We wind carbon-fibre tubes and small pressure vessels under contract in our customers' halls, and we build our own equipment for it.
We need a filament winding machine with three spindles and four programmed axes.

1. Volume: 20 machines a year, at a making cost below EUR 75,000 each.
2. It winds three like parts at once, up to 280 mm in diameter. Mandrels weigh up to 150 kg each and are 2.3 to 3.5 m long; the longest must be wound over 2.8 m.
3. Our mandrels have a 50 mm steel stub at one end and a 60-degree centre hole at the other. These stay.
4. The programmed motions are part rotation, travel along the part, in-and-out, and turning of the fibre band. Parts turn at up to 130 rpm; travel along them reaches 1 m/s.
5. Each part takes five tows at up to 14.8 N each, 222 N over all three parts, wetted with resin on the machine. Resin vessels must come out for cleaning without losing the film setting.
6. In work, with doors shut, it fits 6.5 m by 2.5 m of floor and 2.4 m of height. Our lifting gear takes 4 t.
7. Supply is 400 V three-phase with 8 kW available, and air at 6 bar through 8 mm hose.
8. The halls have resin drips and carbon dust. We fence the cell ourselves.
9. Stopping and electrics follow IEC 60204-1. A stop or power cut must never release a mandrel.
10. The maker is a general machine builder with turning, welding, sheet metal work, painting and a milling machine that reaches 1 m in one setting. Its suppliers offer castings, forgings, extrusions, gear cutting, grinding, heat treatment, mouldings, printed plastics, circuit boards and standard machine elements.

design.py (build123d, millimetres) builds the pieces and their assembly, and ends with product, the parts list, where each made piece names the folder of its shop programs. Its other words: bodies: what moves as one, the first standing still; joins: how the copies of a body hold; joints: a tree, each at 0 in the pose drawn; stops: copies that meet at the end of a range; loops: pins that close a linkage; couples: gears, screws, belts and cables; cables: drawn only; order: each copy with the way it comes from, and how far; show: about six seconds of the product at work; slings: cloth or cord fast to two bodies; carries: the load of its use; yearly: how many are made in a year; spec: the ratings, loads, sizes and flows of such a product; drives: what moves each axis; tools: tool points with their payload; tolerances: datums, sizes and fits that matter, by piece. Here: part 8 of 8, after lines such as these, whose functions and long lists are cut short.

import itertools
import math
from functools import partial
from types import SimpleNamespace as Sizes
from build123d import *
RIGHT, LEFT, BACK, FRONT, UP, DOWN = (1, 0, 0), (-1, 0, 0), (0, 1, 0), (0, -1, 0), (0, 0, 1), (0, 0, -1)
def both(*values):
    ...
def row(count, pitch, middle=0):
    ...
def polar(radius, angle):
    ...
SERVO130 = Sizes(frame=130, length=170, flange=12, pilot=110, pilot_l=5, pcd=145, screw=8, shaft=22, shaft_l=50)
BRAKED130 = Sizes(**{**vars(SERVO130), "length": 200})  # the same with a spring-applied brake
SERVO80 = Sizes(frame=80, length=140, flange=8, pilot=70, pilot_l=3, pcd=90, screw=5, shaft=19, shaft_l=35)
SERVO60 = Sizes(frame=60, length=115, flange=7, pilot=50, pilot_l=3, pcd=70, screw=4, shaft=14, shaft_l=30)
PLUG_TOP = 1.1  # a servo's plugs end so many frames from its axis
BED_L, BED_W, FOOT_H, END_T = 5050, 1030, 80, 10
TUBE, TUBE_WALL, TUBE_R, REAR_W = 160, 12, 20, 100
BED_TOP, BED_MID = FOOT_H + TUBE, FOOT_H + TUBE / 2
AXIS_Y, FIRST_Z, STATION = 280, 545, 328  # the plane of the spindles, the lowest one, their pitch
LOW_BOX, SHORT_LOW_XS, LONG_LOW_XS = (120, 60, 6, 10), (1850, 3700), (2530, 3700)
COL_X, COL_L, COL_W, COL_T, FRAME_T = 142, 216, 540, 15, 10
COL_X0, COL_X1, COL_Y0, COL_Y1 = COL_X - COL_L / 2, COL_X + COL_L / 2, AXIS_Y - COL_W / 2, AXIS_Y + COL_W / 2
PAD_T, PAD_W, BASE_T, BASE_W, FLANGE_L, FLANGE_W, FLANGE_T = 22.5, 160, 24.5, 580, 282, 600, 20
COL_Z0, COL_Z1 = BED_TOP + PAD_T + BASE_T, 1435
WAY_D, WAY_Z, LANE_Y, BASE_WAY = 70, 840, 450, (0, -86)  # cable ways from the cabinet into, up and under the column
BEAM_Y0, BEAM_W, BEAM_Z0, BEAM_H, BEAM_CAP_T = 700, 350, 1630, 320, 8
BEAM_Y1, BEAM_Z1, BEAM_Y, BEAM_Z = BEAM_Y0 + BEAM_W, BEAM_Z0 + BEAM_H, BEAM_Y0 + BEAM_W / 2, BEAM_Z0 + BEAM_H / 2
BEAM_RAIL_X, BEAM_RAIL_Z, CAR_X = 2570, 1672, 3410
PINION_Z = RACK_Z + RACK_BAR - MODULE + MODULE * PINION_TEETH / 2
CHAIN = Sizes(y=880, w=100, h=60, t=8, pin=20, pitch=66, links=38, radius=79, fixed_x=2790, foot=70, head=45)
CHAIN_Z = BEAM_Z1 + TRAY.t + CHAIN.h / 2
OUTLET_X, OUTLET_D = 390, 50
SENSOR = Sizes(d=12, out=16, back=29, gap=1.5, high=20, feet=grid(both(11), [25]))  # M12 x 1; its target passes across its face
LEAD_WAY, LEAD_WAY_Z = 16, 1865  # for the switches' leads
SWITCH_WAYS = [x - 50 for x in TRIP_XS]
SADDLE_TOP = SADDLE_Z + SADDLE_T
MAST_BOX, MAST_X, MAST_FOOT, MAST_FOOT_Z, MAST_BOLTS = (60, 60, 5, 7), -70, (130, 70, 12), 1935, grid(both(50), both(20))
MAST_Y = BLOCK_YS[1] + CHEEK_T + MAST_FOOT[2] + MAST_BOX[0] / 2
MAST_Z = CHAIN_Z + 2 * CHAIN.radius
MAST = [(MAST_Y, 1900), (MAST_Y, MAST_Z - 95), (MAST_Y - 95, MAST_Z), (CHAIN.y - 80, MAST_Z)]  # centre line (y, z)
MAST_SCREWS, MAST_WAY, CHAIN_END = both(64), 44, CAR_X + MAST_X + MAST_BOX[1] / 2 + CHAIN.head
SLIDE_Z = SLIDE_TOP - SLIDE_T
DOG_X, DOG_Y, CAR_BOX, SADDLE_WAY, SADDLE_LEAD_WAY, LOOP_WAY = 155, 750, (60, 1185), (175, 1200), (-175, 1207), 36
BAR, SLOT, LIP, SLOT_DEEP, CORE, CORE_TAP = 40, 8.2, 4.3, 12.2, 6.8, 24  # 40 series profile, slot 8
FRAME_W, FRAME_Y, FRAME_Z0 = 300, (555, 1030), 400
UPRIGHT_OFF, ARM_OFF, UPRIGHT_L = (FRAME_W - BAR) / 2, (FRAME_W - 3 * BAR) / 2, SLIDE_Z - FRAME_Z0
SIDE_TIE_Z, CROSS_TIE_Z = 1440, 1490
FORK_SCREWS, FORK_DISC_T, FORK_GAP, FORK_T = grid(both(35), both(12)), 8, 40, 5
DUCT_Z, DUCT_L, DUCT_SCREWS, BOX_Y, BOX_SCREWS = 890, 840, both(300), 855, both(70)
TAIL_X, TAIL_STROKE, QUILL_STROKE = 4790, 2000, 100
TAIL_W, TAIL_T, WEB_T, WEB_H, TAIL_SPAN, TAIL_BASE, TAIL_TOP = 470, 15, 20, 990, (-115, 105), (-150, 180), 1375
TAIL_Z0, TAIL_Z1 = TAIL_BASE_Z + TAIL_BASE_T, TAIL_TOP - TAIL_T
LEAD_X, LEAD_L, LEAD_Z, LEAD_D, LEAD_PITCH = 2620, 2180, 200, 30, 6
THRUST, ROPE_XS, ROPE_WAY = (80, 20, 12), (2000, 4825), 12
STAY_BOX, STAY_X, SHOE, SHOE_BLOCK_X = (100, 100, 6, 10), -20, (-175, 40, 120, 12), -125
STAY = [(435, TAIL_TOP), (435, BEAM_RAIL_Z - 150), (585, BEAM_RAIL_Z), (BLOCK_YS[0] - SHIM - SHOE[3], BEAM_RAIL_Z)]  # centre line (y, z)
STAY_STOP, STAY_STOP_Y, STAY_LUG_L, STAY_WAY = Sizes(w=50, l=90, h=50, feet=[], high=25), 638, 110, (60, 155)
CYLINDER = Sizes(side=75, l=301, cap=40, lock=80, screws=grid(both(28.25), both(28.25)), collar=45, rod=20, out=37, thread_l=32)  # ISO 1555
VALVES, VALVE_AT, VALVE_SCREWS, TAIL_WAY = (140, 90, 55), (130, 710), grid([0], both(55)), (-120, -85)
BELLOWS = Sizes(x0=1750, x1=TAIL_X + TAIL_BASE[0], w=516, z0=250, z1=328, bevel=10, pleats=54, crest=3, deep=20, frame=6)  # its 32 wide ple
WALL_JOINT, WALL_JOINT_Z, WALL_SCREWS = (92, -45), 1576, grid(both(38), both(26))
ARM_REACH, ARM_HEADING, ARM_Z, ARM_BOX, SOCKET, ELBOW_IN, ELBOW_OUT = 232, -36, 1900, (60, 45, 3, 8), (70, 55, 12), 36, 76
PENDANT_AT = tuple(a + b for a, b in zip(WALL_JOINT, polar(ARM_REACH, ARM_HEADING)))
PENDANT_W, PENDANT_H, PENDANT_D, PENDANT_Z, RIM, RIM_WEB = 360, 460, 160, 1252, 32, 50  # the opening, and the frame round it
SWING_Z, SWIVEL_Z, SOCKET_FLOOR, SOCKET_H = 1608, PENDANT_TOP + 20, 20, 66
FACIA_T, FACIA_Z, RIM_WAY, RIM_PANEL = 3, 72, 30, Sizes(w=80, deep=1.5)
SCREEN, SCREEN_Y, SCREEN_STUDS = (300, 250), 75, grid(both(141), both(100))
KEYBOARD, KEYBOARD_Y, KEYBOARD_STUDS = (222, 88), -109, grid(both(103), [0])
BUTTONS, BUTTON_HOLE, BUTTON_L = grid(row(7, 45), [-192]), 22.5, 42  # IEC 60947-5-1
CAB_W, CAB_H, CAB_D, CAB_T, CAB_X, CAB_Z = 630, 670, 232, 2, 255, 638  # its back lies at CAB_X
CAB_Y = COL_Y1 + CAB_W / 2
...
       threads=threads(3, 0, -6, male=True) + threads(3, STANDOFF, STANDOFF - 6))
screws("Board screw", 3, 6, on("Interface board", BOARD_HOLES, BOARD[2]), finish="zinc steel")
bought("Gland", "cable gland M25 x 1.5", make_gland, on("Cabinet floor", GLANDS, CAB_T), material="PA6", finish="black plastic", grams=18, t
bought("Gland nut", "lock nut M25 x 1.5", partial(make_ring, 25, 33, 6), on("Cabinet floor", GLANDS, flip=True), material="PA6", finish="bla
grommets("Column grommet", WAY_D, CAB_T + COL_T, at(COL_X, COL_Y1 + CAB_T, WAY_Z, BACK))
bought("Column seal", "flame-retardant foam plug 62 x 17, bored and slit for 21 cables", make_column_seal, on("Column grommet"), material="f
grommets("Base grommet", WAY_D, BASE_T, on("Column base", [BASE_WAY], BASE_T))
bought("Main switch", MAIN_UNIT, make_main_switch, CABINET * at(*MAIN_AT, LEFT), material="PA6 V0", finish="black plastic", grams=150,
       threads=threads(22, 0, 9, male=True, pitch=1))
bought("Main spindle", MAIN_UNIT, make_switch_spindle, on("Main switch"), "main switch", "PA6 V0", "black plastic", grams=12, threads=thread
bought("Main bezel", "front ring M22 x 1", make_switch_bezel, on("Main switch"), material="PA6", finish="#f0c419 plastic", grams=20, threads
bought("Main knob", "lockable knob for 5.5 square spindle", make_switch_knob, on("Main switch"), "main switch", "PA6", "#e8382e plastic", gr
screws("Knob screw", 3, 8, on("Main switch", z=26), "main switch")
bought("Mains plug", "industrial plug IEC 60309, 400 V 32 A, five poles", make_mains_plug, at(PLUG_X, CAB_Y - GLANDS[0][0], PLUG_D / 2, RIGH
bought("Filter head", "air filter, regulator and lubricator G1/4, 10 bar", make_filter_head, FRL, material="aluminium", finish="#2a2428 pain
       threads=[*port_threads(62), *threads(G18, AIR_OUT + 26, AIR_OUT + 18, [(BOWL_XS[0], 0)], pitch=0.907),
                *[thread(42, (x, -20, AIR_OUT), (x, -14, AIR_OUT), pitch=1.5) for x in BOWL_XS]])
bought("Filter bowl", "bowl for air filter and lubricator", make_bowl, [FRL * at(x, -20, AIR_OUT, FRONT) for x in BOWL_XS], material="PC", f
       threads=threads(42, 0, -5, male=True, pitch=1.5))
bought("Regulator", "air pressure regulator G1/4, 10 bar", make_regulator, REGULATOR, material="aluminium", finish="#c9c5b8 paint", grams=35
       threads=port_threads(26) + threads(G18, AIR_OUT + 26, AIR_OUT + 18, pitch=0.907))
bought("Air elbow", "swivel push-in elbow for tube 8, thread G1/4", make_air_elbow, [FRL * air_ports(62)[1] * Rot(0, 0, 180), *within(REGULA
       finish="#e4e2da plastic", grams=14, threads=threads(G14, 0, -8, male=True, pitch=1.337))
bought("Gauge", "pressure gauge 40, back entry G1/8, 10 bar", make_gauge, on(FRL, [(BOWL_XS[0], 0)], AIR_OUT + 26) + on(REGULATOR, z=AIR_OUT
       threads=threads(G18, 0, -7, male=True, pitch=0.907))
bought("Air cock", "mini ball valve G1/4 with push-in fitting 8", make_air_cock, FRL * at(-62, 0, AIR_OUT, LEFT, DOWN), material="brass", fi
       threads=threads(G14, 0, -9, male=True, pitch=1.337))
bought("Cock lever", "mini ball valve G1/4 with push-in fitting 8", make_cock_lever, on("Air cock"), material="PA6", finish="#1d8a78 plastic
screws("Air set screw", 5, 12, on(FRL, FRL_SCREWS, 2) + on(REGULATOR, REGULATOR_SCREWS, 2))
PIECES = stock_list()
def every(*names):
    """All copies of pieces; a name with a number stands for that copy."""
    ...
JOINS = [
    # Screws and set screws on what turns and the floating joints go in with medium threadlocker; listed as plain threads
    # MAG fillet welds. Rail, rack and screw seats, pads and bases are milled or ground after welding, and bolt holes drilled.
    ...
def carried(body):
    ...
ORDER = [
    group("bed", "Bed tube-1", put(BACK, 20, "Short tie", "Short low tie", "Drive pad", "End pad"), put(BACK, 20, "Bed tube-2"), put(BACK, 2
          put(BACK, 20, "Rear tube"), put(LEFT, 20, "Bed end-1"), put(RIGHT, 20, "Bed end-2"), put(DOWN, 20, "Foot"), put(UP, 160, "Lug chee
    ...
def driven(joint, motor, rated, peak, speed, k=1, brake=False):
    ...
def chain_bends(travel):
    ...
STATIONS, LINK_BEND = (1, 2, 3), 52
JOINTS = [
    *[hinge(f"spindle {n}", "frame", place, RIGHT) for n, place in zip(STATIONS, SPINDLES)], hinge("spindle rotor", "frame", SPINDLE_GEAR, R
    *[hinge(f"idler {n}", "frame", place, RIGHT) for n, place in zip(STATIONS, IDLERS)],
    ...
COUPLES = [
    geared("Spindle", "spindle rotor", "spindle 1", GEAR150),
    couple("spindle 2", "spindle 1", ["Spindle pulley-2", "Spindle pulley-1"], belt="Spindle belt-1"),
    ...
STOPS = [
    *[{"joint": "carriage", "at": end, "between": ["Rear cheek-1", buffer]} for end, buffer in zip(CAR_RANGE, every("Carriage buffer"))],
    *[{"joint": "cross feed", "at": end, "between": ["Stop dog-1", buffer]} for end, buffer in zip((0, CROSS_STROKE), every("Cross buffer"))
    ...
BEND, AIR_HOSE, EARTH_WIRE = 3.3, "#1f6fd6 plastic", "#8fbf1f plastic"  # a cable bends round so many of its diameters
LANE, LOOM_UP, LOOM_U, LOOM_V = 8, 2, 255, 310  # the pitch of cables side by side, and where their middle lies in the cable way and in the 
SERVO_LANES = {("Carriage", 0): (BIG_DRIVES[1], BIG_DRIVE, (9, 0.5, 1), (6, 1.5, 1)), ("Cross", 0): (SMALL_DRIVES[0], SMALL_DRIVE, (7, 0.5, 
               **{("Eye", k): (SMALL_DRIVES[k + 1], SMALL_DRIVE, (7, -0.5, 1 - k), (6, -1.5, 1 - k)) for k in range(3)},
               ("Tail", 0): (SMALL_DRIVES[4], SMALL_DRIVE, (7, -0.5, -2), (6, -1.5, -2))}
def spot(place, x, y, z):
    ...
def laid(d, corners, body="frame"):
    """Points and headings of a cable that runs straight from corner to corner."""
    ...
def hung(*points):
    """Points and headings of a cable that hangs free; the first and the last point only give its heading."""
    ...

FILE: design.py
def cable(d, *corners, body="frame", before=(), after=(), finish="black rubber"):
    return {"d": d, "finish": finish, "through": [*before, *laid(d, corners, body), *after]}

def plugs(name, servo, k=0):
    """The cable ends of a servo's power and encoder plug."""
    return [spot(PARTS[f"{name} stator"].places[k], 0, PLUG_TOP * servo.frame, z) for z in sockets(servo)]


def switch_ends(name):
    return [spot(place, 0, 0, -SENSOR.back) for place in PARTS[f"{name} switch"].places]


def inside(*points):
    return [spot(CABINET, *point) for point in points]


def into_column(across, up):
    """Through the cable way into the back of the column, so far off its middle."""
    x, z = COL_X + across, WAY_Z + up
    return [(x, CAB_Y - LOOM_U + LOOM_UP - up, z), (x, LANE_Y + up, z)]


def from_terminals(across, up):
    x, y, z = COL_X + across, CAB_Y - TERMINALS_AT[0] + up, WAY_Z + up
    return [(x, y, CAB_Z + TERMINALS_AT[1] + TERMINALS[1] / 2), (x, y, z), into_column(across, up)[-1]]


def servo_leads(name, k=0):
    """(diameter, across, up, corners from the drive into the column) of a servo's two cables."""
    (u, v), size, *lanes = SERVO_LANES[name, k]
    for d, across, up in [(d, LANE * a, LANE * b) for d, a, b in lanes]:
        way, z = into_column(across, up + LOOM_UP), CAB_Z + LOOM_V + up
        (x, y, _), drive_y = way[0], CAB_Y - u
        yield d, across, up, [(x, drive_y, CAB_Z + v + size[1] / 2), (x, drive_y, z), (x, y, z), *way]


def cabinet_wires():
    def bridge(d, u0, v0, u1, v1, run, w):
        return cable(d, *inside((u0, v0, w), (u0, run, w), (u1, run, w), (u1, v1, w)))

    def to_terminals(d, u, v, run, w):
        return cable(d, *inside((u, v, w), (u, run, w), (TERMINALS_AT[0] - TERMINALS[0] / 2, run, w)))

    (breaker, v), mains, contactor, relay, supply = BREAKER_AT, FILTER_AT[0], CONTACTOR_AT[0], RELAY_AT[0], SUPPLY_AT[0]
    (low, high), (lower, higher), (board_low, board_high) = row(2, SWITCHGEAR[1], v), row(2, FILTER[1], v), row(2, BOARD[1] - 4, BOARD_AT[1])
    drives = [(u, *row(2, size[1], v)) for size, places in ((BIG_DRIVE, BIG_DRIVES), (SMALL_DRIVE, SMALL_DRIVES)) for u, v in places]
    board_w, breakers = CHASSIS_TOP + STANDOFF + 4.5, DRIVE_BREAKER_AT[1] + SWITCHGEAR[1] / 2
    yield from (bridge(7, MAIN_AT[0] + 27, MAIN_AT[1] + 24, breaker, high, MAIN_AT[1] + 60, 70), bridge(8, breaker, low, mains, lower, -190, 60))
    yield from (bridge(8, mains, higher, contactor, high, 10, 60), bridge(5, mains, lower, CONTROL_BREAKER_AT[0], breakers, -175, 85))
    yield from (cable(5, *inside((supply, breakers, 60), (supply, lower, 60))), cable(3, *inside((supply - 14, higher, 127), (supply - 14, 0, 127), (supply - 14, 0, 180), (supply - 14, CAB_H / 2 + CAB_T, 180))))  # the second to the cooler
    yield from (bridge(7, contactor, low, DRIVE_BREAKER_AT[0], breakers, -170, 95), cable(7, *inside((DRIVE_BREAKER_AT[0], breakers, 72), (DRIVE_BREAKER_AT[0], drives[4][1], 72))))
    plug, monitor = Sizes(**{name: BOARD_AT[0] + u for name, (u, _) in vars(BOARD_PLUGS).items()}), MONITOR_AT[0]
    for k, u in enumerate((plug.outputs, plug.inputs)):
        yield bridge(5, u, board_low, TERMINALS_AT[0] + 10 * k, TERMINALS_AT[1] - TERMINALS[1] / 2, -180 - 10 * k, board_w)
    yield from (bridge(4, contactor, low, relay, low, -160, 75), bridge(4, relay, high, supply, higher, -10, 60), bridge(4, supply + 15, lower, plug.supply, board_low, -180, board_w))
    yield from (bridge(4, relay + 12, low, monitor, breakers, -182, 50), cable(4, *inside((monitor, breakers, board_w), (plug.interlock, board_low, board_w))))
    yield cable(4, *inside((relay - 10, high, 45), (relay - 10, drives[2][1], 45)))  # quick stop, safe torque off and 24 V
    yield cable(4, *inside((monitor + 12, breakers, 92), (monitor + 12, 28, 92), (drives[0][0] - 14, 28, 92), (drives[0][0] - 14, drives[0][1], 92)))  # the spindle motor's voltage
    yield bridge(8, contactor, high, drives[0][0], drives[0][1], 40, 45)
    for (u0, bottom0, top0), (u1, bottom1, top1) in zip(drives, drives[1:]):  # fieldbus and stop circuit through all drives, the mains through those of one size
        yield from (bridge(5, u0 + 6, top0, u1 - 6, top1, 285, 145), bridge(4, u0 + 10, bottom0, u1 - 10, bottom1, 60, 110))
        if top0 == top1:
            yield bridge(8 if u0 == drives[0][0] else 6, u0 + 6, top0, u1 - 6, top1, 290, 60)
    yield from (to_terminals(5, drives[-1][0] + 12, drives[-1][1], 72, 122), to_terminals(4, relay, high, 12, 85), to_terminals(5, supply + 15, higher, 4, 85))
    yield from (to_terminals(5, u, board_high, run, board_w) for u, run in ((plug.switches, 1), (plug.valves, -11)))


def over_hinge(d, k, start, end, **more):
    """The k-th wire from the door: down its hinge side, through a slack bight, and on in the cabinet; start and end are (u, v, w) points."""
    u, (_, v, w), deep = 5 * k - 275, start[-1], end[0][2]
    bight = [["frame", list(spot(CABINET, u + 60, -195, (w + deep) / 2)), DOWN]]
    return cable(d, *inside(*start, (u, v, w), (u, -150, w)), body="door", after=bight + laid(d, inside((u, -235, deep), (u, end[0][1], deep), *end)), **more)


def door_wires():
    starts = [[(u, v - 9.5, 212 + 4 * k), (u, v - 25 - 5 * k, 212 + 4 * k)] for k, (u, v) in enumerate(DOOR_BUTTONS)] + [[(METER_AT[0] - METER[0] / 2, METER_AT[1], 228)]]
    for k, start in enumerate(starts):
        u, v, w = TERMINALS_AT[0] - 18, 10 + 15 * k, 170 + 4 * k
        yield over_hinge(3, k, start, [(u, -262, w), (u, v, w), (u, v, CHASSIS_TOP + TERMINALS[2])])


def earth_wires():
    (u, v), face, gland = EARTH_AT, CHASSIS_TOP + EARTH_BAR[2] + 10, GLANDS[0]
    low, middle, high = row(3, EARTH_BAR[1] / 4, v)
    frame, door = (tuple(spot(CABINET.inverse() * lug, *LUG_END)) for lug in EARTH_LUGS[:2])
    yield over_hinge(EARTH_D, 5, [door], [(u, low, 192), (u, low, face)], finish=EARTH_WIRE)
    for run in ([(u - EARTH_BAR[0] / 2, v, 38), (u - 40, v, 38), (gland[0], v, 54), (gland[0], MAIN_AT[1] - 24, 54)],
                [(u, middle, face), (u, middle, frame[2]), (frame[0], middle, frame[2]), frame],
                [(u, high, face), (u, high, 116), (TERMINALS_AT[0], high, 116), (TERMINALS_AT[0], TERMINALS_AT[1] - TERMINALS[1] / 2, 116)],
                [(u - EARTH_BAR[0] / 2, high, 35), (u - 45, high, 35), (u - 45, BIG_DRIVES[0][1] - BIG_DRIVE[1] / 2, 35)]):
        yield cable(EARTH_D, *inside(*run), finish=EARTH_WIRE)
    (saddle, plate), box_z = (spot(lug, *LUG_END) for lug in EARTH_LUGS[2:]), SIDE_TIE_Z - BAR / 2 - 30
    yield cable(EARTH_D, saddle, (CAR_X + CAR_BOX[0] - 60, saddle.Y, saddle.Z), body="carriage", finish=EARTH_WIRE)
    yield cable(EARTH_D, plate, (plate.X, BOX_Y - 90, plate.Z), (plate.X, BOX_Y - 90, box_z), (plate.X, BOX_Y - 60, box_z), body="slide", finish=EARTH_WIRE)


def outer_cables():
    (mains, power, encoder), drive_z = [spot(place, 0, 0, 28) for place in on("Gland")], CAB_Z + BIG_DRIVES[0][1] - BIG_DRIVE[1] / 2
    yield cable(14, (PLUG_X, mains.Y, PLUG_D / 2), (PLUG_X - 60, mains.Y, PLUG_D / 2), (PLUG_X - 250, mains.Y, 8), (mains.X, mains.Y, 8), (mains.X, mains.Y, CAB_Z + MAIN_AT[1] - 24))
    for d, plug, gland, sag, (x, y) in zip((11, 9), plugs("Spindle", BRAKED130), (power, encoder), (0, 25), ((-75, 5), (-75, 15))):
        arch = laid(d, [plug, plug + (0, 0, 38), plug + (10, 100, 38), plug + (25, 170, -130)])
        loop = hung(arch[-1][1], *[(x - sag, y, z - sag / 2) for x, y, z in MOTOR_LOOP], gland + (-70, 0, -70), gland + (70, 0, -70))
        yield cable(d, gland, gland + (0, 0, 90), gland + (x, y, 190), (gland.X + x, gland.Y + y, drive_z), before=arch + loop)


def to_carriage(d, across, up, start, *end, beyond=()):
    """Up the column, along the beam, through the drag chain and down the mast, and on through the corners of its end."""
    x, y, z, mast = COL_X + across, CHAIN.y - across, BEAM_Z - up, CAR_X + MAST_X - LANE - across
    chain = [[link, list(spot(place, CHAIN.pitch / 2, -up, across)), list(place.x_axis.direction)] for link, place in zip(LINKS, LINK_PLACES)]
    lean = up * math.tan(math.radians(22.5))
    drop = [(CHAIN_END - 15, y, MAST_Z + up), (mast, y, MAST_Z + up), (mast, MAST[2][0] + lean, MAST_Z + up), (mast, MAST_Y + up, MAST[1][1] + lean), (mast, MAST_Y + up, end[0][2])]
    return cable(d, *start, (x, start[-1][1], z), (x, y, z), (OUTLET_X + up, y, z), (OUTLET_X + up, y, CHAIN_Z - up), (CHAIN.fixed_x - 30, y, CHAIN_Z - up),
                 after=[*chain, *laid(d, [*drop, *end], "carriage"), *beyond])


def beam_cables():
    for name, servo, z, high in (("Carriage", SERVO130, PINION_Z + 52, 36), ("Cross", SERVO80, SADDLE_TOP + 80, 0)):
        for (d, across, up, start), (x, y, top) in zip(servo_leads(name), plugs(name, servo)):
            mast = CAR_X + MAST_X - LANE - across
            over = [(mast, y, top + high), (x, y, top + high)] if high else [(x, y, z)]
            yield to_carriage(d, across, up, start, (mast, y, z), *over, (x, y, top))
    head_z = SIDE_TIE_Z - BAR / 2 - 60
    for d, across, up, start in [lead for k in range(3) for lead in servo_leads("Eye", k)]:  # on through the saddle, and in a loop to the head
        side = -LANE - across
        x, y, z = CAR_X + SADDLE_WAY[0] + side, SADDLE_WAY[1] + up, SADDLE_TOP + 95 + side
        loop = [["slide", [x + 10, BOX_Y + 110, head_z - 190 - up], FRONT], ["slide", [CAR_X + UPRIGHT_OFF + 10 + 3 * side, BOX_Y - 3 * up, head_z], UP]]
        yield to_carriage(d, across, up, start, (x, y, z), (x, y, SLIDE_Z - 20), beyond=loop)
    for d, across, z, finish in ((EARTH_D, LANE / 2, SADDLE_TOP + 46, EARTH_WIRE), (5, 1.5 * LANE, SADDLE_TOP + 36, "black rubber")):
        yield to_carriage(d, across, -LANE, from_terminals(across, LOOM_UP - LANE), (CAR_X + CAR_BOX[0] - 60, MAST_Y - LANE, z)) | {"finish": finish}
    for s, way, end in zip(both(3), SWITCH_WAYS, switch_ends("Carriage")):
        x, y, z, start = COL_X - s, BEAM_Y1 - 70 + 4 * s, BEAM_Z - 15, from_terminals(-18, LOOM_UP + s)
        yield cable(4, *start, (*start[-1][:2], z), (x, BEAM_Y0 - 120 - 10 * s, z), (x, y, z), (way, y, LEAD_WAY_Z), (way, end.Y, LEAD_WAY_Z), (end.X, end.Y, LEAD_WAY_Z), end)


def carriage_cables():
    top, side = SADDLE_TOP + 60, CAR_X + CAR_BOX[0] + 60
    for s, end in zip(both(1.8), switch_ends("Cross")):
        x, y, z = CAR_X + SADDLE_LEAD_WAY[0] + s, SADDLE_LEAD_WAY[1], top - 40 - s
        yield cable(3, end, (x, end.Y, end.Z), (x, y, end.Z), (x, y, z), (side - 120, y, z), body="carriage")
    head_z, duct_y = SIDE_TIE_Z - BAR / 2 - 60, FRAME_Y[1] - BAR - 16
    for k in range(3):
        for j, plug in enumerate(plugs("Eye", SERVO60, k)):
            x, y, z, slot = CAR_X + UPRIGHT_OFF + 4 + 6 * j, duct_y + 6 - 6 * k, head_z + 18 - 6 * k, DUCT_Z + 20 * (round((plug.Z + 30 - DUCT_Z) / 20) + j)
            yield cable(5, (x, BOX_Y + 60, z), (x, y, z), (x, y, slot), (plug.X, y, slot), (plug.X, plug.Y, slot), plug, body="slide")


def pendant_cables():
    back, (stop_u, stop_v) = FACIA_Z + FACIA_T, BUTTONS[-1]
    ends = [(0, 210, 0), (0, 150, -25), (0, SCREEN_Y, -25), (0, SCREEN_Y, back - 55)], [(LANE, 205, 0), (stop_u, 205, 0), (stop_u, stop_v, 0), (stop_u, stop_v, back - BUTTON_L)]
    for d, off, up, end in zip((10, 5), (0, LANE), (2, -7), ends):  # the computer's cable, and the stop button's own with both its channels
        (x, y), shift, start = WALL_JOINT, Vector(*polar(off, ARM_HEADING + 90)), from_terminals(23, up)
        arm = laid(d, [shift + corner for corner in ((x, y, SWING_Z + 150), (x, y, ARM_Z), (*PENDANT_AT, ARM_Z), (*PENDANT_AT, SWIVEL_Z + 150))], "arm")
        box = laid(d, [spot(PENDANT, *corner) for corner in ((off, PENDANT_H / 2 + RIM + 5, 0), *end)], "pendant")
        yield cable(d, *start, (*start[-1][:2], WALL_JOINT_Z - 2 * off), (x + off, 150, WALL_JOINT_Z), (x + off, y, WALL_JOINT_Z), (x + off, y, SWING_Z + 5), after=arm + box)
    for u, v, depth in [(*place, BUTTON_L) for place in BUTTONS[:-1]] + [(20, KEYBOARD_Y, 20)]:
        yield cable(3, *[spot(PENDANT, *point) for point in ((u, v, back - depth), (u, v, 0), (0.85 * u, -20, 0), (0.85 * u, -20, back - 55))], body="pendant")


def bed_cables():
    gap_z, low_z = BED_TOP + PAD_T / 2, FOOT_H + LOW_BOX[1] + 5

    def under_column(x, y):
        return [(x, y, COL_Z0 + 50), (x, y, gap_z), (COL_X1 + 70, y, gap_z), (COL_X1 + 70, y, low_z)]

    def along_bed(k, start):
        x, y, _ = start[-1]
        return [*start, (x, y, COL_Z0 + 50), *under_column(x, bed_lane(k))]

    def from_cabinet(k, lanes):
        return along_bed(k, from_terminals(lanes * LANE, LOOM_UP - 2 * LANE))

    def bed_lane(k):
        return TUBE + 18 + LANE * k

    def spiral(d, k, s, *start, **more):
        """A spiral lead that stretches along the guide rope from 430 to 2430; drawn straight"""
        x, y, z, high = TAIL_X + TAIL_WAY[0], AXIS_Y + TAIL_WAY[1] + s, TAIL_Z0 + 30, LEAD_Z + 10
        valve = spot(on("Valve island")[0], 2 * s, -45, 30)
        towed = laid(d, [(x - 60, y, high), (x, y, high), (x, y, z), (valve.X - s, y, z), (valve.X - s, valve.Y, z), valve - (s, 0, 0)], "tailstock")
        return cable(d, *start, (ROPE_XS[0] + 60, bed_lane(k), low_z), (ROPE_XS[0] + 130, y, high), (ROPE_XS[0] + 180, y, high), after=towed, **more)

    yield spiral(7, 0, 5, *from_cabinet(0, 0.5))
    for k, (d, _, _, start), plug in zip((1, 2), servo_leads("Tail"), plugs("Tail", SERVO60)):
        yield cable(d, *along_bed(k, start), (plug.X, bed_lane(k), low_z), (plug.X, AXIS_Y + 50, low_z), plug + (0, 50, BEND * d + 0.1), plug + (0, 0, BEND * d + 0.1), plug)
    for k, end in enumerate(switch_ends("Tail")):
        x, y = BELLOWS.x0 + 130 - 50 * k, end.Y - 30 * k
        yield cable(4, *from_cabinet(3 + k, 1.5 + k), (x, bed_lane(3 + k), low_z), (x, y, low_z), (end.X - 400, y, low_z), end + (-220, 0, -20), end + (0, 0, -20), end)
    outlet, lane = spot(on("Air elbow")[2], -ELBOW_L, 0, ELBOW_OFF), (800, bed_lane(-1), low_z)
    yield spiral(8, -1, -5, lane, before=hung(outlet + UP, outlet, *HOSE_LOOP, lane), finish=AIR_HOSE)


def tail_cables():
    island, (end,) = on("Valve island")[0], switch_ends("Stay")
    x, way, top = TAIL_X + STAY_X + STAY_BOX[0] / 2 + 3, spot(TAIL, *STAY_WAY, 0), BEAM_RAIL_Z + STAY_BOX[1] / 2 + 4
    yield cable(4, end, (end.X, end.Y, top), (x, end.Y, top), (x, end.Y, BEAM_RAIL_Z), (x, way.Y, STAY[1][1]), (way.X, way.Y, TAIL_TOP + 25),
                (way.X, way.Y, VALVE_AT[1] + VALVES[1] / 2), body="tailstock")
    for k, place in enumerate(on("Cylinder switch")):
        start, socket = spot(place, 0, -1, 0), spot(island, VALVES[0] / 2 - 10 * (k + 1), 22.5 * (k - 1), VALVES[2])
        x, z = socket.X + 20, start.Z + 42
        yield cable(3, start, (start.X, start.Y, z), (start.X, socket.Y, z), (x, socket.Y, z), (x, socket.Y, socket.Z), socket, body="tailstock")


def air_hoses():
    for k, place in enumerate(PARTS["Cylinder"].places):
        for j, z in enumerate((-CYLINDER.lock / 2, -CYLINDER.lock - CYLINDER.cap / 2, CYLINDER.cap / 2 - CYLINDER.l)):  # rod lock, front, rear
            valve, port = spot(on("Valve island")[0], 18 * j + 7 * (k // 2) - 25, 22.5 * (k - 1), 65), spot(place, CYLINDER.side / 2 + 20, 0, z)
            x = valve.X + 32 + 20 * j
            yield cable(6, valve, (x, valve.Y, valve.Z), (x, valve.Y, port.Z), (port.X, valve.Y, port.Z), port, body="tailstock", finish=AIR_HOSE)
    outlet, inlet, _ = [spot(place, -ELBOW_L, 0, ELBOW_OFF) for place in on("Air elbow")]
    yield cable(8, outlet, outlet + (0, 0, 58), inlet + (0, 0, -27), inlet, finish=AIR_HOSE)


# Supply rails
#   400 V 3~ 20 A: mains plug, main switch, breaker, filter, contactor, large drives; and through the 10 A breaker the small drives, 230 V each, spread over the phases.
#   24 V 10 A: from the filter through the 4 A breaker to the power supply; then safety relay, standstill monitor, the drives' logic, panel computer, meter, cabinet cooler, spindle brake
#     and, through its 2 A fuse, the interface board.
#   Earth: the mains cord's core to the unswitched terminal on the main switch, and on to the earth bar; from there to the frame's screw, the door's stud,
#     the drives with their motor cables, and the terminals; by the carriage box to the saddle, and by the head box to the slide plate.
#   Air at 6 bar: cock, filter and lubricator, regulator, hose under the bellows, valve island, cylinders; its hoses are listed as cables
# Drivers, inputs and their cables
#   Spindle motor (27 A peak) and encoder: large drive 1, two cables through the glands. The brake's cores run in the power cable.
#     The drive is set to no more than 325 N m at the spindle; its brake output drops out with the torque.
#   Carriage motor (18 A peak): large drive 2; cross motor (14 A): small drive 1. Each has a screened power and a screened encoder cable, unbroken from drive to motor.
#   Eye motors (8 A): small drives 2 to 4. Their six screened cables run on through the loop to a coupler each in the head box, and from there down the duct.
#   Tailstock motor (8 A peak) and encoder: small drive 5, two screened cables along the bed. No axis falls, so only the spindle motor has a brake, against mandrels out of balance.
#   Seven limit switches: inputs 1 to 7 of the interface board; the cross feed's by the carriage box, the stay's by the valve island's cable.
#   Quill seated, inputs 8 to 10: its pressure switch (over 4 bar behind the check valve) in series with its cylinder switch (not at the stroke's end).
#     The spindles start only while each loaded station is seated, and are braked when one drops out.
#   Nine valve coils, three of them for the rod locks: the board's outputs, by one cable along the bed. A lock opens only once its cylinder's pushing side is over 4 bar.
#     An open quill would leap out at that: before release its lock must be made to open with air on the drawing side instead.
#     With its coil off a lock springs shut; with both coils off a valve centres and its check valves shut the cylinder,
#     so a stop or a power cut halts a quill where it is: an open one stays open, a clamped one clamped, and the hand overrides of valve and lock free it at the tailstock.
#     All coils draw their 24 V through an instant contact of the safety relay, the release coils through the standstill monitor too.
#   Stop buttons on pendant and door: two channels each, wired by the terminals to the safety relay. Stop category 1 of IEC 60204-1: its instant contacts
#     shut the rod locks and call every drive's quick stop; 1.5 s later its delayed contacts drop torque and contactor, and the spindle motor's brake grips.
CABLES = [*cabinet_wires(), *door_wires(), *earth_wires(), *outer_cables(), *beam_cables(), *carriage_cables(), *pendant_cables(), *bed_cables(), *tail_cables(), *air_hoses()]


# ================================================================ at work
def winding(share_done):
    along, swing = polar(1, 360 * share_done)
    travel = 950 * (along - 1)
    return {"carriage": travel, "cross feed": 20 + 150 * swing ** 2, "spindle 1": 2880 * share_done, **{f"eye {n}": 60 * swing for n in STATIONS},
            **{f"{part} {n}": 2880 * share_done for part in ("drum", "roller", "centre") for n in STATIONS},
            **{link: round(now - drawn, 4) for link, now, drawn in zip(LINKS, chain_bends(travel), chain_bends(0))}}


product = {
    "name": "Three-spindle portal filament winder",
    "yearly": 20,
    "pieces": {name: uses[0].entry for name, uses in PIECES.items()},
    "bodies": {body: carried(body) for body in ["frame", *(joint["moves"] for joint in JOINTS)]},
    "joins": JOINS,
    "joints": JOINTS,
    "couples": COUPLES,
    "stops": STOPS,
    "slings": [["Bellows-1", "frame", "tailstock"]],
    "loops": [{"between": [LINKS[-1], "carriage"], "at": [CHAIN_END, CHAIN.y, MAST_Z], "axis": FRONT}],
    "drives": [driven("spindle 1", "Spindle", 200, 325, 780, brake=True), driven("carriage", "Carriage", 1900, 5000, 1000), driven("cross feed", "Cross", 1300, 3900, 500),
               *[driven(f"eye {n}", "Eye", 15, 45, 1200, n) for n in STATIONS], driven("tailstock", "Tail", 2000, 6000, 50),
               *[{"joint": f"quill {n}", "by": [f"Cylinder-{n}", f"Cylinder rod-{n}"], "rated": 1600, "peak": 1870, "speed": 100, "brake": True} for n in STATIONS]],
    "tools": [{"on": roller, "at": list(place.position), "payload_kg": 7.6} for roller, place in zip(every("Roller sleeve"), on("Roller", z=FORK_GAP / 2))],  # 222 N of fibre pull in all
    "carries": [{"on": [f"Chuck-{n}", f"Centre point-{n}"], "newtons": 1500} for n in STATIONS],  # 150 kg a mandrel
    "cables": CABLES,
    "order": ORDER,
    "show": [{"move": {"tailstock": -200, **{f"quill {n}": 60 for n in STATIONS}}, "seconds": 1},
             *[{"move": winding(k / 60), "seconds": 0.1, "steady": True} for k in range(1, 61)]],
    "tolerances": {"together": [["Rear cheek", "Drive plate"]]},
    "spec": {"grams": 3000000, "volts": 400, "watts": 8000},
}
